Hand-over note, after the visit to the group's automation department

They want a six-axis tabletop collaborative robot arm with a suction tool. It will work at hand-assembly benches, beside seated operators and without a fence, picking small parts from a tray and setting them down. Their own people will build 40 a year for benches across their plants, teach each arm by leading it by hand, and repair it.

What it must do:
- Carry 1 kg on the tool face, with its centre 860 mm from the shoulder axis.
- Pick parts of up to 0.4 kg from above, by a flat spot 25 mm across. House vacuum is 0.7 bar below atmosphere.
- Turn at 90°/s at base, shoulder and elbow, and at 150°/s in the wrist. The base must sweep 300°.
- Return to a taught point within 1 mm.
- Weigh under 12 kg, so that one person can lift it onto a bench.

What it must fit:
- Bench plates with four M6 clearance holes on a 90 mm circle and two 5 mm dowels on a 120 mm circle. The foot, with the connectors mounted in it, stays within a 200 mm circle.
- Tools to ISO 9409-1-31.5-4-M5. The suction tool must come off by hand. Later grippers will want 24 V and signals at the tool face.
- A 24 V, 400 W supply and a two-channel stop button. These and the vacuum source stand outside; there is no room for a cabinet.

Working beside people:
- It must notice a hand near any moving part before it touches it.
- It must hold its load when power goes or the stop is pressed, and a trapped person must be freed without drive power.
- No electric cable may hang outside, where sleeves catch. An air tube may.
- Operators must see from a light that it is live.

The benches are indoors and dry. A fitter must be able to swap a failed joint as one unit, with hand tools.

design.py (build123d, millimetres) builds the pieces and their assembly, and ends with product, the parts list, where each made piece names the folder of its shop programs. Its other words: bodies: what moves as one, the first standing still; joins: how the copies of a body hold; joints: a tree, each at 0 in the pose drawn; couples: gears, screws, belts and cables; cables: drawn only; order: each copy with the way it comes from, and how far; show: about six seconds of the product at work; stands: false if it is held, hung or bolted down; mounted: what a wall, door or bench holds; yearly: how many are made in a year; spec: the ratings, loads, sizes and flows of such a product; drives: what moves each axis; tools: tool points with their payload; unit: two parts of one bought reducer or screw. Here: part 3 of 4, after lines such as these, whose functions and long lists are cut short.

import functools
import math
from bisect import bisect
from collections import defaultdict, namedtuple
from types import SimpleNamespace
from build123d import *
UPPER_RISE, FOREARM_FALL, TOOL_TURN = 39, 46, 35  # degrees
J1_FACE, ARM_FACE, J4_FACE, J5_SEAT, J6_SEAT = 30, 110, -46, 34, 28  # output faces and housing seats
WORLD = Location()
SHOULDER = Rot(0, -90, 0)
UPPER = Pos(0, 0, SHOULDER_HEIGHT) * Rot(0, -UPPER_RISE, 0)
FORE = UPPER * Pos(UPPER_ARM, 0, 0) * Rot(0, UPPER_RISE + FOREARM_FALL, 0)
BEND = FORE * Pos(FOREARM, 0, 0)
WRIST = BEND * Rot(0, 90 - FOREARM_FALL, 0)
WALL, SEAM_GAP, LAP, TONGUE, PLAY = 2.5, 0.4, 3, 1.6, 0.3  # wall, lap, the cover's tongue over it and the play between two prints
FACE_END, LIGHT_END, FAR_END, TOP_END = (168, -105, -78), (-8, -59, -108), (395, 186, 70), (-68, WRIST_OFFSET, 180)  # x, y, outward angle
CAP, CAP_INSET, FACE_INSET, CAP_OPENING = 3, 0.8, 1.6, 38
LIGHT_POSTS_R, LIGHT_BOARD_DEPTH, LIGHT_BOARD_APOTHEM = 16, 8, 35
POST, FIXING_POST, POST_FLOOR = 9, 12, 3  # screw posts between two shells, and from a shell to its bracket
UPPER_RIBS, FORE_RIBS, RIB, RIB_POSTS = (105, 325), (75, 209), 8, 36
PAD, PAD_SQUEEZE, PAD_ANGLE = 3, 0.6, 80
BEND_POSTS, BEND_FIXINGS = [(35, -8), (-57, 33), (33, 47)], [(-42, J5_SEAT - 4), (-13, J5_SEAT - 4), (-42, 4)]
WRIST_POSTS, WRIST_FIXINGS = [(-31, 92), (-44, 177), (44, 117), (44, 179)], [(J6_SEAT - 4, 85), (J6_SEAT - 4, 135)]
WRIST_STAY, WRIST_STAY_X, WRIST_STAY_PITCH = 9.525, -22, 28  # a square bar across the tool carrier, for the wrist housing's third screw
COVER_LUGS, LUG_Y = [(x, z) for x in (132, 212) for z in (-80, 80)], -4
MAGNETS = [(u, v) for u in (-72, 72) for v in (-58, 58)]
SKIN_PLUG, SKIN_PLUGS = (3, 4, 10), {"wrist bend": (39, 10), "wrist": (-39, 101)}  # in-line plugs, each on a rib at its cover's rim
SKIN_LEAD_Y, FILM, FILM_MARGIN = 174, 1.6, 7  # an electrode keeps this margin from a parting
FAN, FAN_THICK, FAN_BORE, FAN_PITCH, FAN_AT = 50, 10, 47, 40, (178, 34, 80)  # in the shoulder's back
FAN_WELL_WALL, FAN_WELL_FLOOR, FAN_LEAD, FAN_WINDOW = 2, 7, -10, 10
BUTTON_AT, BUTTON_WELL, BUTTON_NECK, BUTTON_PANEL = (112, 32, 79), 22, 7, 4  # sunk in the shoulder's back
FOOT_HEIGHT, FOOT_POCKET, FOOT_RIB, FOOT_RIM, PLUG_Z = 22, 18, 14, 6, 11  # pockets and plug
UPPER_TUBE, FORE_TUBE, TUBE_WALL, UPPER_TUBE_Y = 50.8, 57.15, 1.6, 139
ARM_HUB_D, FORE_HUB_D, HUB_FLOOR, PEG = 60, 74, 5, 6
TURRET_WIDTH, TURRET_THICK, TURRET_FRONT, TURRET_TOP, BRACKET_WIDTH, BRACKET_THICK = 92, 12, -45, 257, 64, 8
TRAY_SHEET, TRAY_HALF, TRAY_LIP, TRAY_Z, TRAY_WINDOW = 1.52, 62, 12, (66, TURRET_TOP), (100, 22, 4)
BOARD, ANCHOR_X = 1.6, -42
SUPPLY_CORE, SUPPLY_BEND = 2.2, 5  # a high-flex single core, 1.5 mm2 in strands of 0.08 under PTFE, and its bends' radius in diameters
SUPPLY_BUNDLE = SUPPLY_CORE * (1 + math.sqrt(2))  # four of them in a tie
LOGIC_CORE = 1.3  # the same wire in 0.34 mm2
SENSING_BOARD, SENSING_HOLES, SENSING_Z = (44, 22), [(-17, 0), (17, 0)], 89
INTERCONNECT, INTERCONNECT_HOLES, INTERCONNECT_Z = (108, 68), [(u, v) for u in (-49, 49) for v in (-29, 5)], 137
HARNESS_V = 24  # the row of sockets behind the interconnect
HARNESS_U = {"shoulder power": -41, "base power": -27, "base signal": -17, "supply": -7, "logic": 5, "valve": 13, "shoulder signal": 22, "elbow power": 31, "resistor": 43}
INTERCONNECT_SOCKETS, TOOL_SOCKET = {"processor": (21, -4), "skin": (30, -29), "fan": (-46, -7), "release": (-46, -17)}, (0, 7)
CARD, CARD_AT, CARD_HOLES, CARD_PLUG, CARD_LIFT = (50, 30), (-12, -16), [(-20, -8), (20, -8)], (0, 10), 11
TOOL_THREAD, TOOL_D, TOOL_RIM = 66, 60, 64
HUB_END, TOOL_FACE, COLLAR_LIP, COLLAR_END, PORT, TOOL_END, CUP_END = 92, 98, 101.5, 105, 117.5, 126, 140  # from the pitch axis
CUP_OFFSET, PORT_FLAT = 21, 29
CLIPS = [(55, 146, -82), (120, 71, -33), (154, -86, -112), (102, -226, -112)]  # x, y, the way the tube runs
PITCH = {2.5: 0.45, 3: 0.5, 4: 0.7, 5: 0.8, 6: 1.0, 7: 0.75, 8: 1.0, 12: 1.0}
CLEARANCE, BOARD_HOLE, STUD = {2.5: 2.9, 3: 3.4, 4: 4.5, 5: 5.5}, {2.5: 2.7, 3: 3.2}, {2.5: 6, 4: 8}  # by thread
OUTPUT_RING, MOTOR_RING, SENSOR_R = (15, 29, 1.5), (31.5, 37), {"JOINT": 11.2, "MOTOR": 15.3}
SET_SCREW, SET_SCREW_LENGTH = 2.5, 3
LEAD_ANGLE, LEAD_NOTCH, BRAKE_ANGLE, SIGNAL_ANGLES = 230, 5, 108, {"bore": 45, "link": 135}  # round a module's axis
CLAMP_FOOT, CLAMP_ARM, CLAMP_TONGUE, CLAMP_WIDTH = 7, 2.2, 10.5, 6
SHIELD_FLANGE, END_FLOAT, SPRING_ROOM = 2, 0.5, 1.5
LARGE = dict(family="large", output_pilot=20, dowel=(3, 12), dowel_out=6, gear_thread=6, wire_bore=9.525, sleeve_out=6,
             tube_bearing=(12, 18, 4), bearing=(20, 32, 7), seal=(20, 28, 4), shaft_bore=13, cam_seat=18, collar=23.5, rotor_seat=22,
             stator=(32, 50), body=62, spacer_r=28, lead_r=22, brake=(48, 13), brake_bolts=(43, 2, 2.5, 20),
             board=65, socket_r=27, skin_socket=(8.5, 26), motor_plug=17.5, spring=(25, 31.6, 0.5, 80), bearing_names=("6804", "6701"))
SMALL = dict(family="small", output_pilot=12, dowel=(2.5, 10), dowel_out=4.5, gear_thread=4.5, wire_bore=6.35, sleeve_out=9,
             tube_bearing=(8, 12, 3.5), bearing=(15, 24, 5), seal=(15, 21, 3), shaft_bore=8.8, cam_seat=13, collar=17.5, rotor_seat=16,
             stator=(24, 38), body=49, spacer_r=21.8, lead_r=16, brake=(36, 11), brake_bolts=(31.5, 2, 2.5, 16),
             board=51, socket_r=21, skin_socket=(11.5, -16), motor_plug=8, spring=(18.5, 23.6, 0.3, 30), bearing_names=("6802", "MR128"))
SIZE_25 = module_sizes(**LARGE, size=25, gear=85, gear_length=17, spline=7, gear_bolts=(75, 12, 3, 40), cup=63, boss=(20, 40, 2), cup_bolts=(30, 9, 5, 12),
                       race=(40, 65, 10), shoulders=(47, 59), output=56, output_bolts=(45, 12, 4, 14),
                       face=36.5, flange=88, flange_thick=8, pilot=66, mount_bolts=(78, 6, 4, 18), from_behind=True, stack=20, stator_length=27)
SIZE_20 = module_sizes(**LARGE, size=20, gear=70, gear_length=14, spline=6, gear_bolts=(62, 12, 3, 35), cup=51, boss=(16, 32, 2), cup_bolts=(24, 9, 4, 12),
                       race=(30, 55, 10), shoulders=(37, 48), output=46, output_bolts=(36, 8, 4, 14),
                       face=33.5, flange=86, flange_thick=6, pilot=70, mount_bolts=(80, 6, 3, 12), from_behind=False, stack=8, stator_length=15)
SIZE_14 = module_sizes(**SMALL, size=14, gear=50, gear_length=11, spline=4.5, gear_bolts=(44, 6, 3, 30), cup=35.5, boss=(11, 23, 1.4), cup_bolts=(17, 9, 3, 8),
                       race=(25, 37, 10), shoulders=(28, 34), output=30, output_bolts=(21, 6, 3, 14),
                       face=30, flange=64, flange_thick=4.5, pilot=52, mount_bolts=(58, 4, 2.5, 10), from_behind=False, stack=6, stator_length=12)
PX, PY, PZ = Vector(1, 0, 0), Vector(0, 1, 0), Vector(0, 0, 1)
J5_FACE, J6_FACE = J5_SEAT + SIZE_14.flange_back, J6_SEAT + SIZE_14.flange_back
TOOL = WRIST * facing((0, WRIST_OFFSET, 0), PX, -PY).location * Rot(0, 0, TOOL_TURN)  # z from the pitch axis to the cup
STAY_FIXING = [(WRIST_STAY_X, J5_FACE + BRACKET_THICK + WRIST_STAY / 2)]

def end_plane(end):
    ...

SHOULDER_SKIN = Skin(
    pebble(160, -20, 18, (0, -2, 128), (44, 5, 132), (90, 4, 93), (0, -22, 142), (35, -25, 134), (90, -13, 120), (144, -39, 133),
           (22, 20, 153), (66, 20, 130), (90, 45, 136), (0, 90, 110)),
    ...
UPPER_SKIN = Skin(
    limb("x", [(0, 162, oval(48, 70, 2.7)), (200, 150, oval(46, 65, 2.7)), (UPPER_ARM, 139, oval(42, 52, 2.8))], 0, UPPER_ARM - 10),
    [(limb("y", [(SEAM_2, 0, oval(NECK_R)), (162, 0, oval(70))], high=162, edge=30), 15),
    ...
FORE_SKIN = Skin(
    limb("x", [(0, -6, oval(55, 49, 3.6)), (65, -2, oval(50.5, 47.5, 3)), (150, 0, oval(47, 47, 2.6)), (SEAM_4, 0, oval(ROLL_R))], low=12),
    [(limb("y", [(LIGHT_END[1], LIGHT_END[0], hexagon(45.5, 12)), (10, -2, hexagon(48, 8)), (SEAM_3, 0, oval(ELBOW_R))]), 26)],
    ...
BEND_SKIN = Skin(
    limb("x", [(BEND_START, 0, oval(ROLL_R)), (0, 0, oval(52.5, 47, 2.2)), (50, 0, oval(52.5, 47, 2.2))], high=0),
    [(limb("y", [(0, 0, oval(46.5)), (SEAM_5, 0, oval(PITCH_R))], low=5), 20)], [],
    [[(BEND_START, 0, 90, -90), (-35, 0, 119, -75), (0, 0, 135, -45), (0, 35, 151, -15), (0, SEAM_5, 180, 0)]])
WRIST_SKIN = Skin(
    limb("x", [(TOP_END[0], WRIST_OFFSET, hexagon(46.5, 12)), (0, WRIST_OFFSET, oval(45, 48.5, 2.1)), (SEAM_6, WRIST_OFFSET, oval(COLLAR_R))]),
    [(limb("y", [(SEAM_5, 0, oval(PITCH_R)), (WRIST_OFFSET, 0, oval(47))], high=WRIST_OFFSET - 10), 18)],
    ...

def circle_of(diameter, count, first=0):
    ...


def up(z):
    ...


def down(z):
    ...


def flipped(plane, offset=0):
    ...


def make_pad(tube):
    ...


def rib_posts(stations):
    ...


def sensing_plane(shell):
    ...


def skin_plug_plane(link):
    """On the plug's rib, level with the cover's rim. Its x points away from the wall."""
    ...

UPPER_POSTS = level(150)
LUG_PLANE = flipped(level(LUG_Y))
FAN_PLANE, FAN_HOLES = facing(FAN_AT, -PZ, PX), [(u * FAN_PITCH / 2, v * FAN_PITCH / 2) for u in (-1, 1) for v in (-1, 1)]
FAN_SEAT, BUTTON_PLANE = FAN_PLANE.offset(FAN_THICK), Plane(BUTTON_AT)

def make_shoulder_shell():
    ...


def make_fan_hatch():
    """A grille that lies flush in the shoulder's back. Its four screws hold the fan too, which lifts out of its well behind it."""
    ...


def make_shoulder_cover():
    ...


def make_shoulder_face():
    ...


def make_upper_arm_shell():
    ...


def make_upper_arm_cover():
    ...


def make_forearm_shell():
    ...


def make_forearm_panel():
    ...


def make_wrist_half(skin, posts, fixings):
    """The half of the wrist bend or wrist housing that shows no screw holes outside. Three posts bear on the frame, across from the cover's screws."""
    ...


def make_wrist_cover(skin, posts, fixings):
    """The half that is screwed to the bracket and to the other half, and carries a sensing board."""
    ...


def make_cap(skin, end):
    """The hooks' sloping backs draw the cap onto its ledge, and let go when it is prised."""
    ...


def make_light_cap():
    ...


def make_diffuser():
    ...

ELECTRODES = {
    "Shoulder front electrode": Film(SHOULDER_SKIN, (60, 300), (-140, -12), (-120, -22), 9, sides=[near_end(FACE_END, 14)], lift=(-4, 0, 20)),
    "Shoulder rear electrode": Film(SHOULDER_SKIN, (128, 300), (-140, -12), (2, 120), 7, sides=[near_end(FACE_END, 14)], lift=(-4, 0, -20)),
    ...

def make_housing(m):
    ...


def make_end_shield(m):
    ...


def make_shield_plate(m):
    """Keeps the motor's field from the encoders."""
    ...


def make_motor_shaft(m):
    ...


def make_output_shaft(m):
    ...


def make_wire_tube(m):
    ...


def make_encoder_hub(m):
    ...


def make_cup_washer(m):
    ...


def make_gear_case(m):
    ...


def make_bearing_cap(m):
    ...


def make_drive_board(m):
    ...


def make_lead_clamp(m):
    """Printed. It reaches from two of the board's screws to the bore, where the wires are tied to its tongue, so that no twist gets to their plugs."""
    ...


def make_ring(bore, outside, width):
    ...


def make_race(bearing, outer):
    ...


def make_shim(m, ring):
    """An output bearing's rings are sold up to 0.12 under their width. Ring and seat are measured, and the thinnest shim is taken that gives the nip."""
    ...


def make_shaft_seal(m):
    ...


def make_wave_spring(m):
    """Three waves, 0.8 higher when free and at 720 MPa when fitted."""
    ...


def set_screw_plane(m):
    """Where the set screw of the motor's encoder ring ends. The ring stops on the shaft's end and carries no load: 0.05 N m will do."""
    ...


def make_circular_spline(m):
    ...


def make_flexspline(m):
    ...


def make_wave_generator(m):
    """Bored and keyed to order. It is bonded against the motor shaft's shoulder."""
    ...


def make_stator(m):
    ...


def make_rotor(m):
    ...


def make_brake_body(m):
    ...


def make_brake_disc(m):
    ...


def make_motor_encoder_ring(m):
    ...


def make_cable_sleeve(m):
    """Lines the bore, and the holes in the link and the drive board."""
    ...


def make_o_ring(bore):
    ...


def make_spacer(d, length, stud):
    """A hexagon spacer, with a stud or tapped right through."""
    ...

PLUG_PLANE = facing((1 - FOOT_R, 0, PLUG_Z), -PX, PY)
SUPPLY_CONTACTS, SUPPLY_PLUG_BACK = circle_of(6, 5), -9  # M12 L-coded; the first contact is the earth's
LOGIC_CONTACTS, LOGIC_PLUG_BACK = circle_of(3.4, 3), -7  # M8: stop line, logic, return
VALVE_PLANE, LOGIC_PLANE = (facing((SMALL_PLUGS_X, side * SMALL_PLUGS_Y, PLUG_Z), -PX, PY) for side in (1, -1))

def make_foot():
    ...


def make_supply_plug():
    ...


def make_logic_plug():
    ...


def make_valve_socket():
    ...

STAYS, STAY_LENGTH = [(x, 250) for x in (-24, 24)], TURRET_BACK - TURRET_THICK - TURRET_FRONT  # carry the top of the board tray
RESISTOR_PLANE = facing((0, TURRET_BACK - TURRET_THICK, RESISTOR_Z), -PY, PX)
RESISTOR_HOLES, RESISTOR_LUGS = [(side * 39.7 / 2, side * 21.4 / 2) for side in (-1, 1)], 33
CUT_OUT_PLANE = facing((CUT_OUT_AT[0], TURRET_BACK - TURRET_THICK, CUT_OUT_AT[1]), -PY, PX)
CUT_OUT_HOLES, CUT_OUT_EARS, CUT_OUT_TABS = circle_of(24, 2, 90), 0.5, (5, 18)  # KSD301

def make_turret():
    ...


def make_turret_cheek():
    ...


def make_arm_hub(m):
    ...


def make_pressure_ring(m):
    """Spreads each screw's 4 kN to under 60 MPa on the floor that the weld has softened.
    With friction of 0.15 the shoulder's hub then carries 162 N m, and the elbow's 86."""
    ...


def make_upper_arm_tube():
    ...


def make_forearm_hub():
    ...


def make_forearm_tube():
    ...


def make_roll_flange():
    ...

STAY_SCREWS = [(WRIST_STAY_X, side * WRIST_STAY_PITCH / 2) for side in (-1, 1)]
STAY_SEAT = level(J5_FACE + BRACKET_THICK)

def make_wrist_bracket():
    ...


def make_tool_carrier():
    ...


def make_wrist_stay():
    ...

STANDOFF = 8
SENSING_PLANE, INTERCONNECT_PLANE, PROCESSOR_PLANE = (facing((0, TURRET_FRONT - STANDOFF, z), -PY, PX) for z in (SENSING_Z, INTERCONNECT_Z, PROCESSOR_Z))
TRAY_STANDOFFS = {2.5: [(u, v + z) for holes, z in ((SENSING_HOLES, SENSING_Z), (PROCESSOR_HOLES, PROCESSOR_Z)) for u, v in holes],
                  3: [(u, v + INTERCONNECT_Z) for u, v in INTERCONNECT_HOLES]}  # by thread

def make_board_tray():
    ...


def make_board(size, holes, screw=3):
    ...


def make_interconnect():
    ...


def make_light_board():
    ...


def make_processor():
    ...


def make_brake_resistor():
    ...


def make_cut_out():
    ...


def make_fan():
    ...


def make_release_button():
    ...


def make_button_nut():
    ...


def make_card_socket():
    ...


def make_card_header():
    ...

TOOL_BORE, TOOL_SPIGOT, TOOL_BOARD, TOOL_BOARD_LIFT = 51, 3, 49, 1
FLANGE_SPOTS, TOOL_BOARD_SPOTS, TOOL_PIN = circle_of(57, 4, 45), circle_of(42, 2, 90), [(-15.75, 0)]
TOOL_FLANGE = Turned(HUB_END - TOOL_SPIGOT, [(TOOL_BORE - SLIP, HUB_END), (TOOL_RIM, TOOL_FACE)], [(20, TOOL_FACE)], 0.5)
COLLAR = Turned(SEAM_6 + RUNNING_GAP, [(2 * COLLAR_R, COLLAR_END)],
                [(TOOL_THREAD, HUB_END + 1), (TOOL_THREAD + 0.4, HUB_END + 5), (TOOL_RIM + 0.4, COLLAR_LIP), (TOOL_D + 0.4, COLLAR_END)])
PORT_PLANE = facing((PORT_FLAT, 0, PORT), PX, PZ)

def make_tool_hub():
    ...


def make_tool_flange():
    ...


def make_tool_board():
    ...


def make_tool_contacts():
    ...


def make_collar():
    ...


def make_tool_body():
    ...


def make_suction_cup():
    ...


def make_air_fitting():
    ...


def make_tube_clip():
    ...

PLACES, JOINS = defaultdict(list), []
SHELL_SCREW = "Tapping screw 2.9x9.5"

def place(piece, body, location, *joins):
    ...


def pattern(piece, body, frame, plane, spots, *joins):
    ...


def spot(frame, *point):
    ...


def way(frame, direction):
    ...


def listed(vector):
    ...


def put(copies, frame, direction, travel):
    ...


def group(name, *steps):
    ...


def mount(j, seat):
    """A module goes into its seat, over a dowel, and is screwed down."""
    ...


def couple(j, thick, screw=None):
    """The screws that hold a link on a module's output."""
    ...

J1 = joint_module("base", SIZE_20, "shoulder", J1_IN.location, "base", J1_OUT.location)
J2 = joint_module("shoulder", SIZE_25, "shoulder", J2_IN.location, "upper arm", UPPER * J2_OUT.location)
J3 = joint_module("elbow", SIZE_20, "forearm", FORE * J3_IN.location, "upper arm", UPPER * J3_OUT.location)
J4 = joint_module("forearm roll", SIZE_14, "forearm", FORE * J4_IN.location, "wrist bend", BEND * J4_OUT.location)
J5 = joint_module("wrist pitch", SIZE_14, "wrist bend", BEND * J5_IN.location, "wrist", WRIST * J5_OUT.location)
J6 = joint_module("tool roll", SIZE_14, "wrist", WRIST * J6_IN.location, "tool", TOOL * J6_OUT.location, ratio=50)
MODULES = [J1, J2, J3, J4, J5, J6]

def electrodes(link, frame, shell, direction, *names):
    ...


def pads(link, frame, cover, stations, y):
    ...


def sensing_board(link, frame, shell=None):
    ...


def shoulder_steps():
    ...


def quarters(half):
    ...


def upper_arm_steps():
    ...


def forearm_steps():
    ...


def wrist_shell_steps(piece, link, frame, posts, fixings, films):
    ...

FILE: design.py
def wrist_steps():
    bracket, carrier = place("Wrist bracket", "wrist bend", BEND), place("Tool carrier", "wrist", WRIST)
    board = place("Tool board", "tool", TOOL * TOOL_BOARD_PLANE.location)
    return [
        put(bracket, BEND, PX, 30), couple(J4, BRACKET_THICK), *mount(J5, bracket),
        put(carrier, WRIST, PY, 30), couple(J5, BRACKET_THICK), put(place("Wrist stay", "wrist", WRIST), WRIST, PY, 20),
        put(pattern("Screw M3x16", "wrist", WRIST, STAY_SEAT.offset(WRIST_STAY), STAY_SCREWS), WRIST, PY, 30), *mount(J6, carrier),
        put(place("Tool hub", "tool", TOOL), TOOL, PZ, 20), couple(J6, HUB_FLOOR, "Screw M3x10"),
        group("tool face", {"put": [place("Tool flange", "tool", TOOL)]},
              group("tool interface", {"put": [board]}, put(place("Tool contacts", "tool", TOOL * Pos(TOOL_BOARD_PLANE.origin), (board, "solder")), TOOL, PZ, 10),
                    put(pattern("Board washer", "tool", TOOL, flipped(TOOL_BOARD_PLANE), TOOL_BOARD_SPOTS, (board, "glue")), TOOL, PZ, 10)),
              put("@tool interface", TOOL, -PZ, 20), put(pattern("Screw M2.5x6", "tool", TOOL, TOOL_BOARD_PLANE.offset(BOARD), TOOL_BOARD_SPOTS), TOOL, -PZ, 20)),
        put("@tool face", TOOL, PZ, 30), put(pattern("Screw M2.5x10", "tool", TOOL, up(TOOL_FACE - 3), FLANGE_SPOTS), TOOL, PZ, 20),
        *wrist_shell_steps("Wrist bend", "wrist bend", BEND, BEND_POSTS, BEND_FIXINGS, ("bottom", "top")),
        *wrist_shell_steps("Wrist housing", "wrist", WRIST, WRIST_POSTS, WRIST_FIXINGS + STAY_FIXING, ("rear", "front")),
        put(place("Wrist cap", "wrist", WRIST * end_plane(TOP_END).location, ("Wrist housing-1", "snap"), ("Wrist housing cover-1", "snap")), WRIST, -PX, 30)]


def closing_steps():
    far, face = UPPER * end_plane(FAR_END).location, SHOULDER * end_plane(FACE_END).location
    arm_cover, cover = place("Upper arm cover", "upper arm", UPPER), place("Shoulder cover", "shoulder", SHOULDER)
    plate = place("Shoulder face", "shoulder", face)
    sunk, raised = (pattern("Magnet", "shoulder", face, up(-CAP - depth), MAGNETS, (holder, "glue")) for depth, holder in ((6, cover), (3, plate)))
    JOINS.extend([a, b, "magnet"] for a, b in zip(raised, sunk))
    return [
        group("arm cover", {"put": [arm_cover]}, *electrodes("upper arm", UPPER, arm_cover, -PY, *quarters("outer")), *sensing_board("upper arm", UPPER, "upper arm cover"),
              pads("upper arm", UPPER, arm_cover, UPPER_RIBS, UPPER_TUBE_Y)),
        put("@arm cover", UPPER, PY, 90), put(pattern(SHELL_SCREW, "upper arm", UPPER, UPPER_POSTS.offset(POST_FLOOR), rib_posts(UPPER_RIBS)), UPPER, PY, 80),
        put(place("Elbow cap", "upper arm", far, (arm_cover, "snap")), far, PZ, 30),
        group("end cover", {"put": [cover]}, *electrodes("shoulder", SHOULDER, cover, PY, "front", "rear"), put(sunk, face, PZ, 20)),
        put("@end cover", WORLD, -PY, 100), put(pattern(SHELL_SCREW, "shoulder", SHOULDER, LUG_PLANE.offset(POST_FLOOR), COVER_LUGS), WORLD, -PY, 150),
        group("face", {"put": [plate]}, put(raised, face, -PZ, 10)), put("@face", face, PZ, 20)]


def tool_steps():
    body = place("Tool body", "tool", TOOL)
    return [
        group("suction tool", {"put": [body]}, put(pattern("Dowel 5", "tool", TOOL, up(TOOL_FACE - 5), TOOL_PIN, (body, "press")), TOOL, -PZ, 15),
              put(place("Collar", "tool", TOOL), TOOL, PZ, 50), put(place("Air fitting", "tool", TOOL * PORT_PLANE.location), TOOL, PX, 20),
              put(place("Suction cup", "tool", TOOL * Pos(CUP_OFFSET, 0, TOOL_END)), TOOL, PZ, 15)),
        put("@suction tool", TOOL, PZ, 25),
        put([place("Tube clip", "base", Pos(x, y) * Rot(0, 0, a)) for x, y, a in CLIPS], WORLD, PZ, 12)]


TOOL_BOARD_PLANE = down(TOOL_FLANGE.start - TOOL_BOARD_LIFT)
ORDER = [*shoulder_steps(), *upper_arm_steps(), *forearm_steps(), *wrist_steps(), *closing_steps(), *tool_steps()]


# ---------------------------------------------------------------- cables
def on(body, frame, *points):
    return [(body, spot(frame, *p)) for p in points]


def cable(d, *legs, finish="black rubber", bend=3.1):
    """A cable along straight legs, with a bend of so many diameters' radius at each corner."""
    corners = [corner for leg in legs for corner in leg]
    ways = [(b[1] - a[1]).normalized() for a, b in zip(corners, corners[1:])]
    through = [(*corners[0], ways[0])]
    for (body, p), before, after in zip(corners[1:], ways, ways[1:]):
        lead = bend * d * math.tan(math.radians(before.get_angle(after)) / 2)
        through += [(body, p - before * lead, before), (body, p + after * lead, after)]
    through.append((*corners[-1], ways[-1]))
    kept = [a for a, b in zip(through, through[1:]) if (b[1] - a[1]).length > 0.8 or a is through[0]] + through[-1:]
    return {"d": d, "finish": finish, "through": [[body, listed(p), listed(w)] for body, p, w in kept]}


# A wire or loose bundle: its diameter, the height of its plug, its place in that plug, and where it lies in a joint's bore.
Strand = namedtuple("Strand", "d plug pin lane finish")
ARM_PAIR = [Strand(1.9, 18, 2.5, (1.6, -0.9), "red rubber"), Strand(1.9, 18, -2.5, (-0.2, -1.6), "black rubber")]  # 0.82 mm2, XT30
WRIST_PAIR = [Strand(1.5, 16, 1.25, (1.3, -1), "red rubber"), Strand(1.5, 16, -1.25, (-0.3, -1.4), "black rubber")]  # 0.52 mm2, Nano-Fit
SIGNALS = Strand(2.9, 6, 0, (0, 1), "grey rubber")  # ten wires of 0.08 mm2 and 0.75 across, PicoBlade
THIN = Strand(1.8, 4.3, 0, (-2.4, 0), "white rubber")  # four of the same
TOOL_LEAD = SIGNALS._replace(d=THIN.d, finish=THIN.finish)
LIGHT_SOCKET, SMALL_PLUG = (-8, 26), BOARD + THIN.plug  # on the large drive board; the top of a thin lead's socket
MICRO_FIT, MEGA_FIT = 9, 14  # where the wires end in such a plug
MICRO_FIT_PITCH, MEGA_FIT_PITCH = 3, 5.7
SENSING_BUS, ELECTRODE_SOCKETS = (-8, 6), [(u, -6) for u in (9, 3, -3, -9)]


def lead(wire, *legs):
    return cable(wire.d, *legs, finish=wire.finish)


def before(j, wire, z):
    return on(j.turned if z < 0 else j.fixed, j.at, (*wire.lane, z))


def bore(j, wire):
    """Through a joint from its lead clamp to its output. The wires lie loose here, and wind half a turn round each other at most."""
    return before(j, wire, j.m.board_top + CLAMP_FOOT) + before(j, wire, -2)


def bus_socket(m, side, pin=0):
    """On a drive board: the signal socket, or a pin of the power socket, of the lead that goes into the "bore" or into the "link"."""
    if not pin:
        return circle_of(2 * m.socket_r, 1, SIGNAL_ANGLES[side])[0]
    return (m.socket_r, pin) if side == "bore" else (-m.socket_r, -pin)


def arch(j, wire):
    """The height at which a lead crosses a drive board."""
    return j.m.board_top + max(wire.plug, CLAMP_TONGUE) + 3.1 * wire.d + 0.2


def from_socket(j, wire, at, more=0):
    return on(j.fixed, j.at, (*at, j.m.board_top + wire.plug), (*at, arch(j, wire) + more))


def from_bus(j, wire, side, more=0):
    return from_socket(j, wire, bus_socket(j.m, side, wire.pin), more)


def into_bore(j, wire):
    """From a board's socket, over and into the joint's own bore."""
    return from_bus(j, wire, "bore") + before(j, wire, arch(j, wire)) + bore(j, wire)


def motor_socket(m):
    return 0, -m.socket_r


def motor_lead(j):
    """Out past the brake and the board's rim, and in a loop to a socket on top of the board."""
    m, d = j.m, 2.4
    start, top = m.stator_z + m.stator_length, m.board_top + m.motor_plug + 3.1 * d + 0.2
    notch = [(m.lead_r, 0, start), (m.lead_r, 0, start + 2), (m.rim_r, 0, start + 19), (m.rim_r, 0, top)]
    return cable(d, on(j.fixed, j.at * Rot(0, 0, LEAD_ANGLE), *notch),
                 on(j.fixed, j.at, (*motor_socket(m), top), (*motor_socket(m), m.board_top + min(m.motor_plug, MICRO_FIT))), finish="red rubber")


def brake_lead(j):
    m, z = j.m, j.m.brake_z + j.m.brake[1] - 3
    return cable(1.1, on(j.fixed, j.at * Rot(0, 0, BRAKE_ANGLE), (m.brake[0] / 2, 0, z), (m.spacer_r, 0, z), (m.spacer_r, 0, m.board_z - THIN.plug)))


def harness_socket(name, plug, run, pin=0):
    return on("shoulder", INTERCONNECT_PLANE.location, *((HARNESS_U[name], HARNESS_V - pin, z) for z in (-plug, -plug - run)))

def front_socket(name, *heights):
    return on("shoulder", INTERCONNECT_PLANE.location, *((*INTERCONNECT_SOCKETS[name], z) for z in heights))


def supply_cores():
    """The motor rail crosses the base joint as four loose single cores, two each way, with no jacket, braid or lacing. They are laid side by side
    at mid-travel and tied at the anchor and the lead clamp only. As they wind round each other, their wide bend in the foot pays out."""
    cores, tie_z = [], J1_FACE + SIZE_20.board_top + CLAMP_FOOT
    for contact, (column, row) in zip(SUPPLY_CONTACTS[1:], ((1, 1), (1, -1), (-1, -1), (-1, 1))):
        x, y = column * SUPPLY_CORE / 2, row * SUPPLY_CORE / 2
        u, v = HARNESS_U["supply"] + column * MEGA_FIT_PITCH / 2, HARNESS_V + row * MEGA_FIT_PITCH / 2
        cores.append(cable(SUPPLY_CORE, on("base", PLUG_PLANE.location, (*contact, SUPPLY_PLUG_BACK), (*contact, SUPPLY_PLUG_BACK - 4)),
                           on("base", WORLD, (ANCHOR_X - 4, y, PLUG_Z - x), (x, y, PLUG_Z - x), (x, y, J1_FACE - 2)),
                           on("shoulder", WORLD, (x, y, tie_z), (x, y, INTERCONNECT_Z + v)),
                           on("shoulder", INTERCONNECT_PLANE.location, (u, v, -MEGA_FIT - 12), (u, v, -MEGA_FIT)),
                           finish="red rubber" if row < 0 else "black rubber", bend=SUPPLY_BEND))
    return cores


def logic_cores():
    """The stop line, logic power and their return cross the base joint beside the supply's cores, each from its own contact to its own pin."""
    cores, y, leave_z = [], -(SUPPLY_BUNDLE + LOGIC_CORE) / 2, INTERCONNECT_Z + HARNESS_V - 14
    for contact, row, colour in zip(LOGIC_CONTACTS, (0, 1, -1), ("yellow", "brown", "blue")):
        x = row * (LOGIC_CORE + 0.2)
        cores.append(cable(LOGIC_CORE, on("base", LOGIC_PLANE.location, (*contact, LOGIC_PLUG_BACK), (*contact, LOGIC_PLUG_BACK - 7)),
                           on("base", WORLD, (ANCHOR_X + 6, y - 1, PLUG_Z - x), (x, y, PLUG_Z - x), (x, y, J1_FACE + 2)),
                           on("shoulder", WORLD, (x, y, J1_FACE + SIZE_20.board_top), (x, y, leave_z - x)),
                           harness_socket("logic", MICRO_FIT, 24, row * MICRO_FIT_PITCH)[::-1], finish=f"{colour} rubber", bend=SUPPLY_BEND))
    return cores


def bus():
    """Motor power and signals, from the interconnect to each drive board."""
    in_tube, board_y = ARM_FACE - UPPER_TUBE_Y, INTERCONNECT_PLANE.origin.Y
    cables = []
    for w in (*ARM_PAIR, SIGNALS):
        kind, side = ("power", "bore") if w.pin else ("signal", "link")
        base = from_bus(J1, w, "bore")[:1]
        start = harness_socket("elbow power", w.plug, 8, w.pin) + before(J2, w, arch(J2, w)) + bore(J2, w) if w.pin else into_bore(J2, w)
        cables += [lead(w, harness_socket(f"base {kind}", w.plug, base[0][1].Y - board_y - w.plug, w.pin), base),
                   lead(w, harness_socket(f"shoulder {kind}", w.plug, 26 - w.plug, w.pin), from_bus(J2, w, side, 1)[::-1]),
                   lead(w, start, before(J2, w, in_tube + w.pin), before(J3, w, in_tube + w.pin), into_bore(J3, w)[::-1])]
    for w in (*WRIST_PAIR, SIGNALS):
        spread, corner = 2 * w.pin, SIZE_14.sleeve_out + 3.1 * w.d
        cables += [lead(w, from_bus(J3, w, "link", 1), on("forearm", FORE, (50, -11, spread - 3), (110, -8, spread)), from_bus(J4, w, "link", 10)[::-1]),
                   lead(w, into_bore(J4, w), before(J4, w, -corner), on("wrist bend", BEND, (J4_FACE + corner, J5_FACE - arch(J5, w), spread)), from_bus(J5, w, "link")[::-1]),
                   lead(w, into_bore(J5, w), before(J5, w, -46), on("wrist", WRIST, (J6_FACE - arch(J6, w), J5_FACE + 46, spread)), from_bus(J6, w, "link")[::-1])]
    return cables


def skin_leads():
    """To the six sensing boards, and from them a coax to each electrode. A lead that crosses a parting lies in a loop, which pays out more
    than the cover travels: it is plugged with the cover held beside the link. The shoulder cover's two are plugged through its face."""
    links = {"shoulder": (SHOULDER, SHOULDER_SKIN), "upper arm": (UPPER, UPPER_SKIN), "forearm": (FORE, FORE_SKIN),
             "wrist bend": (BEND, BEND_SKIN), "wrist": (WRIST, WRIST_SKIN)}

    def link_of(shell):
        return shell.removesuffix(" shell").removesuffix(" cover")

    def through(shell, *corners):
        return on(link_of(shell), links[link_of(shell)][0], *corners)

    def socket(shell, at, rise):
        board = SENSING_PLANE.location if shell == "shoulder" else links[link_of(shell)][0] * sensing_plane(shell).location
        return on(link_of(shell), board, (*at, SMALL_PLUG), (*at, SMALL_PLUG + rise))

    def from_drive(j, shell, rise, *corners):
        start = from_socket(j, THIN, j.m.skin_socket)
        if j.turned == link_of(shell):
            start += before(j, THIN, arch(j, THIN)) + bore(j, THIN) + before(j, THIN, ARM_FACE - SKIN_LEAD_Y)
        return lead(THIN, start, through(shell, *corners), socket(shell, SENSING_BUS, rise)[::-1])

    def to_foil(shell, corners, start, direction, stand=6):
        skin = links[link_of(shell)][1]
        return through(shell, *corners, *(tuple(skin.point(start, direction, WALL + 0.05 + FILM + depth)) for depth in (stand, 0)))

    def coax(shell, channel, rise, *rest):
        return cable(1, socket(shell, ELECTRODE_SOCKETS[channel], rise), to_foil(shell, *rest))

    def parted_coax(link, channel, rise, corners, *rest):
        """To the other half, by the plug at the cover's rim."""
        plug, (thick, _, long) = links[link][0] * skin_plug_plane(link).location, SKIN_PLUG
        return [cable(1, socket(link, ELECTRODE_SOCKETS[channel], rise), through(link, *corners), on(link, plug, (thick / 2, 0, -long - 5), (thick / 2, 0, -long))),
                cable(1, on(link, plug, (thick / 2, 0, 0), (thick / 2, 0, 10)), to_foil(link, *rest))]

    return [
        lead(THIN, front_socket("skin", SMALL_PLUG, 14), socket("shoulder", SENSING_BUS, 8)[::-1]),
        from_drive(J2, "upper arm cover", 9, (20, 176, -42), (62, 176, -30), (70, 168, 48), (182, 160, 46)),
        from_drive(J3, "upper arm shell", 10, (372, 171, 20), (352, 150, 36), (338, 144, 45)),
        from_drive(J4, "forearm", 8, (90, -8, -16), (90, 20, -8)),
        from_drive(J5, "wrist bend", 8, (2, -35, -26), (12, -18, -30), (22, 4, -25), (5, 5, -33), (-6, -23, -30), (-30, -24, -21)),
        from_drive(J6, "wrist", 9, (-44, 112, -10), (12, 110, -14), (12, 83, -12), (-10, 81, -16)),
        *(coax("shoulder", channel, 10, [(90, -69, 72 * side)], (138, -66, 0), (0, 0, side)) for channel, side in ((0, -1), (3, 1))),
        coax("shoulder", 1, 7, [(76, -66, -69), (86, 60, -62), (80, 74, -44)], (74, 60, -16), (0, 1, 0), 8),
        coax("shoulder", 2, 4, [(72, -63, -71), (96, 36, -72)], (110, 38, 0), (0, 0, -1)),
        *(coax("upper arm cover", channel, 5, [], (x, 150, z), (0, 1, 0), 15) for channel, (x, z) in enumerate([(222, 22), (204, -24), (176, -24), (156, 22)])),
        *(coax("upper arm shell", channel, 5, [], (x, 140, 36), (0, -1, 0), 15) for channel, x in ((0, 156), (3, 224))),
        *(coax("upper arm shell", channel, 5, [(x, 136, 29), (x, 115, 27), (x, 111, 8), (x, 111, -8)], (x, 139, 0), (0, -0.6, -0.8)) for channel, x in ((1, 183), (2, 197))),
        *(coax("forearm", channel, 4, [(x, 28, 22 * side), (92, 24, 29 * side), (92, 0, 37 * side), (170, -12, 34 * side)], (182, 0, 0), (0, -0.6, 0.8 * side), 7)
          for channel, x, side in ((0, 179, -1), (3, 155, 1))),
        coax("forearm", 1, 5, [(168, 27, -19), (100, 17, -27), (100, 6, -31), (150, 4, -31), (150, -6, -31), (98, -4, -31), (86, 9, -29), (44, 9, -29), (0, 9, -42)],
             (0, 9, 0), (-0.6, 0, -0.8), 4),
        coax("forearm", 2, 6, [(157, 26, 1), (147, 33, 0)], (135, 0, 0), (0, 1, 0), 8),
        coax("wrist bend", 0, 5, [], (-2, 12, 0), (0, 0, -1), 15),
        *parted_coax("wrist bend", 3, 5, [(0, -8, -27), (18, 8, -22)], [(22, 14, 27), (-22, 14, 29), (-22, -10, 29)], (15, -10, 0), (0, 0, 1), 8),
        coax("wrist", 0, 5, [], (2, 134, 0), (0, 0, -1), 10),
        *parted_coax("wrist", 3, 5, [(-14, 101, -23)], [(-24, 112, 22), (-8, 112, 24), (-8, 82, 26), (10, 82, 26), (8, 116, 28)], (8, 134, 0), (0, 0, 1), 10)]


def harness():
    harness_z = INTERCONNECT_Z + HARNESS_V
    light, resistor = FORE * end_plane(LIGHT_END).location, RESISTOR_PLANE.location
    fan, button = SHOULDER * FAN_PLANE.location, SHOULDER * BUTTON_PLANE.location

    def cut_out_tab(side, run):
        apart, high = CUT_OUT_TABS
        return on("shoulder", CUT_OUT_PLANE.location, (0, side * apart, high + run), (0, side * apart, high))

    def valve_lead():
        y = (SUPPLY_BUNDLE + THIN.d) / 2
        return lead(THIN, on("base", VALVE_PLANE.location, (0, 0, -7), (0, 0, -14)), on("base", WORLD, (ANCHOR_X + 6, y + 1, PLUG_Z), (0, y, PLUG_Z), (0, y, J1_FACE + 2)),
                    on("shoulder", WORLD, (0, y, J1_FACE + SIZE_20.board_top), (0, y, harness_z)), harness_socket("valve", MICRO_FIT, 30)[::-1])

    def round_tray(name):
        return front_socket(name, BOARD + 8, 18) + on("shoulder", INTERCONNECT_PLANE.location, *((-TRAY_HALF - 7, INTERCONNECT_SOCKETS[name][1], z) for z in (18, -16)))

    return [
        *supply_cores(), *logic_cores(), valve_lead(),
        *bus(), *(motor_lead(j) for j in MODULES), *(brake_lead(j) for j in MODULES), *skin_leads(),
        lead(TOOL_LEAD, into_bore(J6, TOOL_LEAD), before(J6, TOOL_LEAD, -12),
             on("tool", TOOL * TOOL_BOARD_PLANE.location, (*TOOL_SOCKET, SMALL_PLUG + 4), (*TOOL_SOCKET, SMALL_PLUG))),
        cable(1.5, harness_socket("resistor", MICRO_FIT, 58, -1.5), on("shoulder", resistor, (-RESISTOR_LUGS - 8, 1.5, 22), (-RESISTOR_LUGS - 8, 0, 8), (-RESISTOR_LUGS, 0, 8))),
        cable(1.5, on("shoulder", resistor, (RESISTOR_LUGS, 0, 8), (RESISTOR_LUGS + 7, 0, 8), (RESISTOR_LUGS + 7, 0, 25)), cut_out_tab(1, 7)),
        cable(1.5, harness_socket("resistor", MICRO_FIT, 30, 1.5), cut_out_tab(-1, 14)),
        cable(3, front_socket("processor", BOARD + 6, 24), on("shoulder", PROCESSOR_PLANE.location, (8, -24.5, 24), (8, -24.5, 10))),
        cable(2, round_tray("fan"), on("shoulder", fan, (FAN_LEAD, FAN / 2 + 12, 8), (FAN_LEAD, FAN / 2, 8))),
        cable(2, round_tray("release"), on("shoulder", button, (0, -20, -18), (0, -0.3, -18))),
        lead(THIN, from_socket(J3, THIN, LIGHT_SOCKET, 18), on("forearm", light, (0, 0, -22), (0, 0, -LIGHT_BOARD_DEPTH - SMALL_PLUG)))]


def vacuum_tube():
    port = TOOL * PORT_PLANE.location
    clips = [["base", [x, y, 5], listed(PX.rotate(Axis.Z, a))] for x, y, a in CLIPS]
    return {"d": 6, "finish": "white plastic", "through": [
        ["tool", listed(spot(port, 0, 0, 4)), listed(way(port, PZ))], ["tool", listed(spot(port, 0, 0, 16)), listed(way(port, PZ))],
        ["shoulder", [400, 92, 102], [-0.9, 0.42, -0.11]], ["base", [240, 182, 76], [-0.9, 0.36, -0.23]], ["base", [100, 200, 28], [-0.9, -0.25, -0.36]],
        clips[0], ["base", [73, 101, 4], [0.6, -0.8, 0]], clips[1], ["base", [176, 0, 3], [0.1, -1, 0]], *clips[2:], ["base", [78, -280, 3], [-0.4, -0.92, 0]]]}


# ---------------------------------------------------------------- pieces
def made(material, finish, *names):
    return {name: {"folder": name.lower().replace(" ", "_"), "material": material, "finish": finish} for name in names}


def in_each_size(*names):
    return [f"{name} {m.size}" for name in names for m in (SIZE_25, SIZE_20, SIZE_14)]


def bought(name, material, finish, grams, **more):
    return {"bought": name, "material": material, "finish": finish, "grams": grams, **more}


def thread(d, start, end, male=False, at=(0, 0), pitch=None):
    return {"male": male, "d": d, "pitch": pitch or PITCH[d], "from": [*at, start], "to": [*at, end]}


def set_screw_thread(m):
    plane = set_screw_plane(m)
    return {**thread(SET_SCREW, 0, 0), "from": listed(plane.origin), "to": listed(plane.offset(-SET_SCREW_LENGTH).origin)}


def reducer_parts(m, gear, ratio, grams):
    unit = f"strain wave reducer, flat cup component set CSD-{m.size}-{ratio}-2A, {ratio}:1"
    return {f"{part} {gear}": bought(unit, "bearing steel 100Cr6", "steel", g) for part, g in zip(("Wave generator", "Flexspline", "Circular spline"), grams)}


def output_bearing_parts(m, kind, grams):
    unit = "sealed {}, {} x {} x {}".format(kind, *m.race)
    return {f"Output bearing {m.size} {ring}": bought(unit, "bearing steel 100Cr6", "steel", g) for ring, g in zip(("inner", "outer"), grams)}


def shim_parts(m, grams):
    return {f"{ring} shim {m.size}": bought("precision shim ring {:g} x {:g}, chosen from 0.03 to 0.3 in steps of 0.01".format(*sizes), "stainless steel 304", "steel", grams)
            for ring, sizes in m.shims.items()}


def motor_parts(m, rating, grams):
    motor = f"frameless brushless motor {m.stator[1]} x {m.stack}, 14 poles, stator and rotor, {rating}"
    return {f"Stator {m.size}": bought(motor, "electrical steel M270-35A", "copper", grams[0]),
            f"Rotor {m.size}": bought(motor, "steel C45", "steel", grams[1]),
            f"Cable sleeve {m.size}": bought(f"thin-wall nylon sleeving {m.wire_bore}, {m.sleeve} long", "PA6", "white plastic", 0.7),
            f"O-ring {m.size}": {"bought": f"ORING {m.cup + 1}x1"}}


def family_parts(m, brake, grams):
    main, thin = m.bearing_names
    return {
        **{f"Bearing {main} {ring}": {"bought": f"BEARING {main}"} for ring in ("inner", "outer")},
        **{f"Bearing {thin} {ring}": bought("sealed ball bearing {}, {} x {} x {}".format(thin, *m.tube_bearing), "bearing steel 100Cr6", "steel", grams[0]) for ring in ("inner", "outer")},
        f"Shaft seal {m.family}": bought("shaft seal {} x {} x {} NBR".format(*m.seal), "rubber NBR", "black rubber", 2),
        f"Brake {m.family}": bought(f"spring-applied brake {brake}", "steel C45", "blackened steel", grams[1]),
        f"Brake disc {m.family}": bought(f"spring-applied brake {brake}", "steel C45", "steel", grams[2]),
        f"Motor encoder ring {m.family}": bought(f"encoder magnet ring {MOTOR_RING[1]}, 42 pole pairs, on a hub of bore {m.bearing[0]}",
                                                 "aluminium 6061-T6", "dark grey plastic", grams[3], threads=[set_screw_thread(m)]),
        f"Wave spring {m.family}": bought("bearing preload wave spring {} x {} x {}, {} N at {}".format(*m.spring, SPRING_ROOM),
                                          "stainless spring steel 301", "steel", grams[4], flexible=True),
        f"Board spacer {m.family}": studded_spacer(2.5, m.board_z - m.brake_z, 3)}


def studded_spacer(d, length, grams, material="brass C360"):
    return bought(f"hexagon spacer M{d} x {length:g}, male and female", material, material.split()[0], grams,
                  threads=[thread(d, 0, -STUD[d], True), thread(d, length, length - 3 * d)])


BLACK = "#1d1e20 paint"
SCREWS = {2.5: (6, 10, 14, 16, 20), 3: (6, 8, 10, 12, 14, 16, 30, 35, 40), 4: (8, 10, 12, 14, 18), 5: (12,)}
PIECES = {
    **made("PA12", BLACK, "Shoulder shell", "Shoulder cover", "Upper arm shell", "Upper arm cover", "Forearm shell", "Forearm panel",
           "Wrist bend", "Wrist bend cover", "Wrist housing", "Wrist housing cover", "Elbow cap", "Light cap", "Wrist cap", "Fan hatch"),
    **made("acrylic", "#0c0d0e plastic", "Shoulder face"), **made("resin", "#1e78ff plastic", "Diffuser"),
    **made("acetal (POM)", "#242426 plastic", "Collar"), **made("PA12", "white plastic", "Lead clamp large", "Lead clamp small"),
    **made("aluminium 6061-T6", "#151516 paint", "Foot"), **made("aluminium 6061-T6", "#242426 paint", "Tool body"),
    **made("aluminium 6061-T6", "aluminium", "Turret", "Arm hub 25", "Arm hub 20", "Upper arm tube", "Forearm hub", "Forearm tube", "Roll flange", "Wrist bracket",
           "Tool carrier", "Wrist stay", "Tool hub", "Tool flange", "End shield large", "End shield small", "Encoder hub large", "Encoder hub small",
           *in_each_size("Housing", "Gear case", "Bearing cap", "Wire tube")),
    **made("aluminium 7075-T6", "aluminium", *in_each_size("Motor shaft", "Output shaft", "Cup washer")),
    **made("stainless steel 304", "steel", "Pressure ring 25", "Pressure ring 20"),
    **made("galvanised steel DX51D", "zinc steel", "Shield plate large", "Shield plate small"), **made("aluminium 5052-H32", "aluminium", "Board tray", "Turret cheek"),
    **made("FR4", "green plastic", "Drive board large", "Drive board small", "Interconnect", "Control card", "Tool board", "Light board", "Sensing board"),
    **reducer_parts(SIZE_25, "25", 100, (105, 38, 97)), **reducer_parts(SIZE_20, "20", 100, (52, 20, 58)),
    **reducer_parts(SIZE_14, "14", 100, (23, 8, 29)), **reducer_parts(SIZE_14, "14 fast", 50, (23, 8, 29)),
    **output_bearing_parts(SIZE_25, "crossed roller bearing CRBH 4010 A UU", (60, 90)), **output_bearing_parts(SIZE_20, "crossed roller bearing CRBH 3010 A UU", (45, 75)),
    **output_bearing_parts(SIZE_14, "double-row angular contact ball bearing 3805-2RS", (14, 20)),
    **shim_parts(SIZE_25, 0.4), **shim_parts(SIZE_20, 0.35), **shim_parts(SIZE_14, 0.1),
    **motor_parts(SIZE_25, "24 V 120 W, 0.77 N m, 0.11 N m/A", (149, 44)),
    **motor_parts(SIZE_20, "24 V 100 W, 0.3 N m, 0.057 N m/A", (67, 20)),
    **motor_parts(SIZE_14, "24 V 30 W, 0.1 N m, 0.071 N m/A", (42, 11)),
    **family_parts(SIZE_20, "24 V 6 W, 0.6 N m", (1.6, 120, 16, 11, 1.1)), **family_parts(SIZE_14, "24 V 4 W, 0.12 N m", (0.6, 55, 8, 10, 0.4)),
    **{f"Screw M{d}x{length}": {"bought": f"ISO4762 M{d}x{length}"} for d, lengths in SCREWS.items() for length in lengths},
    **{f"Tapping screw {size}": {"bought": f"TAPPING {size}"} for size in ("2.2x6.5", "2.9x9.5", "2.9x19")},
    **{f"Dowel {d}": {"bought": f"ISO2338 {d}x{length}"} for d, length in (LARGE["dowel"], SMALL["dowel"], (5, 10))},
    **{name: bought("self-adhesive PE foam 1.5 with copper foil on both faces, cut and darted from the roll", "foam", "copper", film.grams) for name, film in ELECTRODES.items()},
    "Skin plug": bought("wire-to-wire plug and socket, 2 poles, 1.25 pitch", "PA6", "white plastic", 0.2),
    **{f"{link} pad": bought(f"self-adhesive silicone strip {RIB} x {PAD}, 40 Shore A, cut from the roll", "silicone", "black rubber", 1) for link in ("Upper arm", "Forearm")},
    "Output encoder ring": bought("nonius encoder magnet ring {} x {} x {}, 32 and 31 pole pairs".format(*OUTPUT_RING), "stainless steel 430", "dark grey plastic", 4),
    "Set screw": {"bought": f"ISO4026 M{SET_SCREW}x{SET_SCREW_LENGTH}"},
    "Key": bought("parallel key DIN 6885 A 2 x 2 x 6", "steel C45", "steel", 0.2),
    **{f"Standoff M{d}": {"bought": f"STANDOFF M{d}x{STANDOFF}"} for d in TRAY_STANDOFFS}, "Magnet": {"bought": "MAGNET 6x3"},
    "Card spacer": bought("hexagon spacer M3 x 11, female", "brass C360", "brass", 1.5, threads=[thread(3, 0, CARD_LIFT)]),
    "Tray stay": studded_spacer(4, STAY_LENGTH, 8.5, "aluminium 6061-T6"),
    "Card socket": bought("socket strip 2 x 8, 2.54 pitch", "PBT-GF30", "black plastic", 1.5),
    "Card header": bought("pin strip 2 x 8, 2.54 pitch", "PBT-GF30", "black plastic", 1),
    "Board washer": bought("self-adhesive nylon washer 2.7 x 6 x 1", "PA6", "white plastic", 0.1),
    "Tool contacts": bought("spring contact block 2 x 3, 2.54 pitch", "PBT-GF30", "black plastic", 1),
    "Processor": bought("single-board computer 85 x 56 with Wi-Fi and heat sink, 5 V 6 W", "FR4", "green plastic", 60),
    "Brake resistor": bought("aluminium-housed resistor HS50, 3.3 ohm", "aluminium 6061-T6", "aluminium", 32),
    "Thermal cut-out": bought("bimetal thermostat KSD301, opens at 70 C, 16 A", "bakelite", "black plastic", 5),
    "Fan": bought("fan 50 x 50 x 10, 24 V 1.5 W, 17 m3/h", "PBT-GF30", "black plastic", 20),
    "Release button": bought("momentary push button M7, 24 V 3 A", "PBT-GF30", "black plastic", 3, threads=[thread(BUTTON_NECK, 3, -BUTTON_PANEL, True)]),
    "Button nut": bought("panel nut M7 x 0.75", "brass C360", "nickel", 0.7, threads=[thread(BUTTON_NECK, 0, 1.8)]),
    "Valve socket": bought("panel socket M8, 4 poles", "brass C360", "nickel", 7, threads=[thread(8, 0, -7, True)]),
    "Logic plug": bought("panel connector M8, 3 poles, 4 A a contact", "brass C360", "nickel", 7, threads=[thread(8, 0, LOGIC_PLUG_BACK, True)]),
    "Supply plug": bought("panel connector M12 L-coded, 5 poles, 16 A a contact", "brass C360", "nickel", 18, threads=[thread(12, 0, SUPPLY_PLUG_BACK, True)]),
    "Cable anchor": bought("self-adhesive cable tie mount 19 x 19, with its tie", "PA6", "white plastic", 1.5),
    "Suction cup": bought("bellows suction cup 19, NBR, with M5 stem", "rubber NBR", "black rubber", 4, threads=[thread(5, 0, -5, True)]),
    "Air fitting": bought("push-in fitting M5 for 6 mm tube", "brass C360", "blackened steel", 5, threads=[thread(5, 0, -4, True)]),
    "Tube clip": bought("self-adhesive clip for 6 mm tube", "PA6", "white plastic", 1.5)}
PIECES["Tool hub"]["threads"] = [thread(TOOL_THREAD, HUB_END, HUB_END - 9, True, pitch=1.5)]

PIECES["Collar"]["threads"] = [thread(TOOL_THREAD, COLLAR.start, HUB_END + 1, pitch=1.5)]

# module, on, moves, axis, the controller's limit each way, angle in this pose, rated and peak N m, degrees a second
AXES = [(J1, "base", "shoulder", PZ, 170, 0, 21, 37, 90),
        (J2, "shoulder", "upper arm", PY, 110, 90 - UPPER_RISE, 47, 65, 90),
        (J3, "upper arm", "forearm", PY, 150, UPPER_RISE + FOREARM_FALL, 21, 37, 90),
        (J4, "forearm", "wrist bend", way(FORE, PX), 170, 0, 5, 11, 150),
        (J5, "wrist bend", "wrist", PY, 120, 90 - FOREARM_FALL, 5, 11, 150),
        (J6, "wrist", "tool", -PZ, 180, TOOL_TURN, 3.5, 5.5, 180)]


def move(seconds, *angles):
    return {"move": {j.name: angle for j, angle in zip(MODULES, angles)}, "seconds": seconds}


def copies(piece, shape):
    return [location * shape for location in PLACES[piece]]


if __name__ == "__main__":
    assembly = Compound(children=[
        *copies("Foot", make_foot()),  # Foot
        *copies("Turret", make_turret()),  # Turret
        *copies("Turret cheek", make_turret_cheek()),  # Turret cheek
        *copies("Shoulder shell", make_shoulder_shell()),  # Shoulder shell
        *copies("Fan hatch", make_fan_hatch()),  # Fan hatch
        *copies("Shoulder cover", make_shoulder_cover()),  # Shoulder cover
        *copies("Shoulder face", make_shoulder_face()),  # Shoulder face
        *copies("Arm hub 25", make_arm_hub(SIZE_25)),  # Arm hub 25
        *copies("Pressure ring 25", make_pressure_ring(SIZE_25)),  # Pressure ring 25
        *copies("Arm hub 20", make_arm_hub(SIZE_20)),  # Arm hub 20
        *copies("Pressure ring 20", make_pressure_ring(SIZE_20)),  # Pressure ring 20
        *copies("Upper arm tube", make_upper_arm_tube()),  # Upper arm tube
        *copies("Upper arm shell", make_upper_arm_shell()),  # Upper arm shell
        *copies("Upper arm cover", make_upper_arm_cover()),  # Upper arm cover
        *copies("Upper arm pad", make_pad(UPPER_TUBE)),  # Upper arm pad
        *copies("Elbow cap", make_cap(UPPER_SKIN, FAR_END)),  # Elbow cap
        *copies("Forearm hub", make_forearm_hub()),  # Forearm hub
        *copies("Forearm tube", make_forearm_tube()),  # Forearm tube
        *copies("Roll flange", make_roll_flange()),  # Roll flange
        *copies("Forearm shell", make_forearm_shell()),  # Forearm shell
        *copies("Forearm panel", make_forearm_panel()),  # Forearm panel
        *copies("Forearm pad", make_pad(FORE_TUBE)),  # Forearm pad
        *copies("Light cap", make_light_cap()),  # Light cap
        *copies("Diffuser", make_diffuser()),  # Diffuser
        *copies("Wrist bracket", make_wrist_bracket()),  # Wrist bracket
        *copies("Wrist bend", make_wrist_half(BEND_SKIN, BEND_POSTS, BEND_FIXINGS)),  # Wrist bend
        *copies("Wrist bend cover", make_wrist_cover(BEND_SKIN, BEND_POSTS, BEND_FIXINGS)),  # Wrist bend cover
        *copies("Tool carrier", make_tool_carrier()),  # Tool carrier
        *copies("Wrist stay", make_wrist_stay()),  # Wrist stay
        *copies("Wrist housing", make_wrist_half(WRIST_SKIN, WRIST_POSTS, WRIST_FIXINGS + STAY_FIXING)),  # Wrist housing
        *copies("Wrist housing cover", make_wrist_cover(WRIST_SKIN, WRIST_POSTS, WRIST_FIXINGS + STAY_FIXING)),  # Wrist housing cover
        *copies("Wrist cap", make_cap(WRIST_SKIN, TOP_END)),  # Wrist cap
        *copies("Tool hub", make_tool_hub()),  # Tool hub
        *copies("Tool flange", make_tool_flange()),  # Tool flange
        *copies("Collar", make_collar()),  # Collar
        *copies("Tool body", make_tool_body()),  # Tool body
        *copies("Suction cup", make_suction_cup()),  # Suction cup
        *copies("Air fitting", make_air_fitting()),  # Air fitting
        *copies("Tube clip", make_tube_clip()),  # Tube clip
        *copies("Housing 25", make_housing(SIZE_25)),  # Housing 25
        *copies("Motor shaft 25", make_motor_shaft(SIZE_25)),  # Motor shaft 25
        *copies("Output shaft 25", make_output_shaft(SIZE_25)),  # Output shaft 25
        *copies("Wire tube 25", make_wire_tube(SIZE_25)),  # Wire tube 25
        *copies("Cup washer 25", make_cup_washer(SIZE_25)),  # Cup washer 25
        *copies("Gear case 25", make_gear_case(SIZE_25)),  # Gear case 25
        *copies("Bearing cap 25", make_bearing_cap(SIZE_25)),  # Bearing cap 25
        *copies("Output bearing 25 inner", make_race(SIZE_25.race, outer=False)),  # Output bearing 25 inner
        *copies("Output bearing 25 outer", make_race(SIZE_25.race, outer=True)),  # Output bearing 25 outer
        *copies("Inner shim 25", make_shim(SIZE_25, "Inner")),  # Inner shim 25
        *copies("Outer shim 25", make_shim(SIZE_25, "Outer")),  # Outer shim 25
        *copies("Stator 25", make_stator(SIZE_25)),  # Stator 25
        *copies("Rotor 25", make_rotor(SIZE_25)),  # Rotor 25
        *copies("Cable sleeve 25", make_cable_sleeve(SIZE_25)),  # Cable sleeve 25
        *copies("O-ring 25", make_o_ring(SIZE_25.cup + 1)),  # O-ring 25
        *copies("Wave generator 25", make_wave_generator(SIZE_25)),  # Wave generator 25
        *copies("Flexspline 25", make_flexspline(SIZE_25)),  # Flexspline 25
        *copies("Circular spline 25", make_circular_spline(SIZE_25)),  # Circular spline 25
        *copies("Housing 20", make_housing(SIZE_20)),  # Housing 20
        *copies("Motor shaft 20", make_motor_shaft(SIZE_20)),  # Motor shaft 20
        *copies("Output shaft 20", make_output_shaft(SIZE_20)),  # Output shaft 20
        *copies("Wire tube 20", make_wire_tube(SIZE_20)),  # Wire tube 20
        *copies("Cup washer 20", make_cup_washer(SIZE_20)),  # Cup washer 20
        *copies("Gear case 20", make_gear_case(SIZE_20)),  # Gear case 20
        *copies("Bearing cap 20", make_bearing_cap(SIZE_20)),  # Bearing cap 20
        *copies("Output bearing 20 inner", make_race(SIZE_20.race, outer=False)),  # Output bearing 20 inner
        *copies("Output bearing 20 outer", make_race(SIZE_20.race, outer=True)),  # Output bearing 20 outer
        *copies("Inner shim 20", make_shim(SIZE_20, "Inner")),  # Inner shim 20
        *copies("Outer shim 20", make_shim(SIZE_20, "Outer")),  # Outer shim 20
        *copies("Stator 20", make_stator(SIZE_20)),  # Stator 20
        *copies("Rotor 20", make_rotor(SIZE_20)),  # Rotor 20
        *copies("Cable sleeve 20", make_cable_sleeve(SIZE_20)),  # Cable sleeve 20
        *copies("O-ring 20", make_o_ring(SIZE_20.cup + 1)),  # O-ring 20
        *copies("Wave generator 20", make_wave_generator(SIZE_20)),  # Wave generator 20
        *copies("Flexspline 20", make_flexspline(SIZE_20)),  # Flexspline 20
        *copies("Circular spline 20", make_circular_spline(SIZE_20)),  # Circular spline 20
        *copies("Housing 14", make_housing(SIZE_14)),  # Housing 14
        *copies("Motor shaft 14", make_motor_shaft(SIZE_14)),  # Motor shaft 14
        *copies("Output shaft 14", make_output_shaft(SIZE_14)),  # Output shaft 14
        *copies("Wire tube 14", make_wire_tube(SIZE_14)),  # Wire tube 14
        *copies("Cup washer 14", make_cup_washer(SIZE_14)),  # Cup washer 14
        *copies("Gear case 14", make_gear_case(SIZE_14)),  # Gear case 14
        *copies("Bearing cap 14", make_bearing_cap(SIZE_14)),  # Bearing cap 14
        *copies("Output bearing 14 inner", make_race(SIZE_14.race, outer=False)),  # Output bearing 14 inner
        *copies("Output bearing 14 outer", make_race(SIZE_14.race, outer=True)),  # Output bearing 14 outer
        *copies("Inner shim 14", make_shim(SIZE_14, "Inner")),  # Inner shim 14
        *copies("Outer shim 14", make_shim(SIZE_14, "Outer")),  # Outer shim 14
        *copies("Stator 14", make_stator(SIZE_14)),  # Stator 14
        *copies("Rotor 14", make_rotor(SIZE_14)),  # Rotor 14
        *copies("Cable sleeve 14", make_cable_sleeve(SIZE_14)),  # Cable sleeve 14
        *copies("O-ring 14", make_o_ring(SIZE_14.cup + 1)),  # O-ring 14
        *copies("Wave generator 14", make_wave_generator(SIZE_14)),  # Wave generator 14
        *copies("Flexspline 14", make_flexspline(SIZE_14)),  # Flexspline 14
        *copies("Circular spline 14", make_circular_spline(SIZE_14)),  # Circular spline 14
        *copies("Wave generator 14 fast", make_wave_generator(SIZE_14)),  # Wave generator 14 fast
        *copies("Flexspline 14 fast", make_flexspline(SIZE_14)),  # Flexspline 14 fast
        *copies("Circular spline 14 fast", make_circular_spline(SIZE_14)),  # Circular spline 14 fast
        *copies("End shield large", make_end_shield(SIZE_20)),  # End shield large
        *copies("Shield plate large", make_shield_plate(SIZE_20)),  # Shield plate large
        *copies("Shaft seal large", make_shaft_seal(SIZE_20)),  # Shaft seal large
        *copies("Wave spring large", make_wave_spring(SIZE_20)),  # Wave spring large
        *copies("Lead clamp large", make_lead_clamp(SIZE_20)),  # Lead clamp large
        *copies("Brake large", make_brake_body(SIZE_20)),  # Brake large
        *copies("Brake disc large", make_brake_disc(SIZE_20)),  # Brake disc large
        *copies("Motor encoder ring large", make_motor_encoder_ring(SIZE_20)),  # Motor encoder ring large
        *copies("Encoder hub large", make_encoder_hub(SIZE_20)),  # Encoder hub large
        *copies("Output encoder ring", make_ring(*OUTPUT_RING)),  # Output encoder ring
        *copies("Drive board large", make_drive_board(SIZE_20)),  # Drive board large
        *copies("Board spacer large", make_spacer(2.5, SIZE_20.board_z - SIZE_20.brake_z, STUD[2.5])),  # Board spacer large
        *copies("Bearing 6804 inner", make_race(SIZE_20.bearing, outer=False)),  # Bearing 6804 inner
        *copies("Bearing 6804 outer", make_race(SIZE_20.bearing, outer=True)),  # Bearing 6804 outer
        *copies("Bearing 6701 inner", make_race(SIZE_20.tube_bearing, outer=False)),  # Bearing 6701 inner
        *copies("Bearing 6701 outer", make_race(SIZE_20.tube_bearing, outer=True)),  # Bearing 6701 outer
        *copies("End shield small", make_end_shield(SIZE_14)),  # End shield small
        *copies("Shield plate small", make_shield_plate(SIZE_14)),  # Shield plate small
        *copies("Shaft seal small", make_shaft_seal(SIZE_14)),  # Shaft seal small
        *copies("Wave spring small", make_wave_spring(SIZE_14)),  # Wave spring small
        *copies("Lead clamp small", make_lead_clamp(SIZE_14)),  # Lead clamp small
        *copies("Brake small", make_brake_body(SIZE_14)),  # Brake small
        *copies("Brake disc small", make_brake_disc(SIZE_14)),  # Brake disc small
        *copies("Motor encoder ring small", make_motor_encoder_ring(SIZE_14)),  # Motor encoder ring small
        *copies("Encoder hub small", make_encoder_hub(SIZE_14)),  # Encoder hub small
        *copies("Drive board small", make_drive_board(SIZE_14)),  # Drive board small
        *copies("Board spacer small", make_spacer(2.5, SIZE_14.board_z - SIZE_14.brake_z, STUD[2.5])),  # Board spacer small
        *copies("Bearing 6802 inner", make_race(SIZE_14.bearing, outer=False)),  # Bearing 6802 inner
        *copies("Bearing 6802 outer", make_race(SIZE_14.bearing, outer=True)),  # Bearing 6802 outer
        *copies("Bearing MR128 inner", make_race(SIZE_14.tube_bearing, outer=False)),  # Bearing MR128 inner
        *copies("Bearing MR128 outer", make_race(SIZE_14.tube_bearing, outer=True)),  # Bearing MR128 outer
        *copies("Board tray", make_board_tray()),  # Board tray
        *copies("Tray stay", make_spacer(4, STAY_LENGTH, STUD[4])),  # Tray stay
        *copies("Interconnect", make_interconnect()),  # Interconnect
        *copies("Control card", make_board(CARD, CARD_HOLES)),  # Control card
        *copies("Sensing board", make_board(SENSING_BOARD, SENSING_HOLES, 2.5)),  # Sensing board
        *copies("Light board", make_light_board()),  # Light board
        *copies("Tool board", make_tool_board()),  # Tool board
        *copies("Processor", make_processor()),  # Processor
        *copies("Card socket", make_card_socket()),  # Card socket
        *copies("Card header", make_card_header()),  # Card header
        *copies("Card spacer", make_spacer(3, CARD_LIFT, 0)),  # Card spacer
        *copies("Tool contacts", make_tool_contacts()),  # Tool contacts
        *copies("Board washer", make_ring(2.7, 6, TOOL_BOARD_LIFT)),  # Board washer
        *copies("Brake resistor", make_brake_resistor()),  # Brake resistor
        *copies("Thermal cut-out", make_cut_out()),  # Thermal cut-out
        *copies("Supply plug", make_supply_plug()),  # Supply plug
        *copies("Logic plug", make_logic_plug()),  # Logic plug
        *copies("Valve socket", make_valve_socket()),  # Valve socket
        *copies("Fan", make_fan()),  # Fan
        *copies("Release button", make_release_button()),  # Release button
        *copies("Button nut", make_button_nut()),  # Button nut
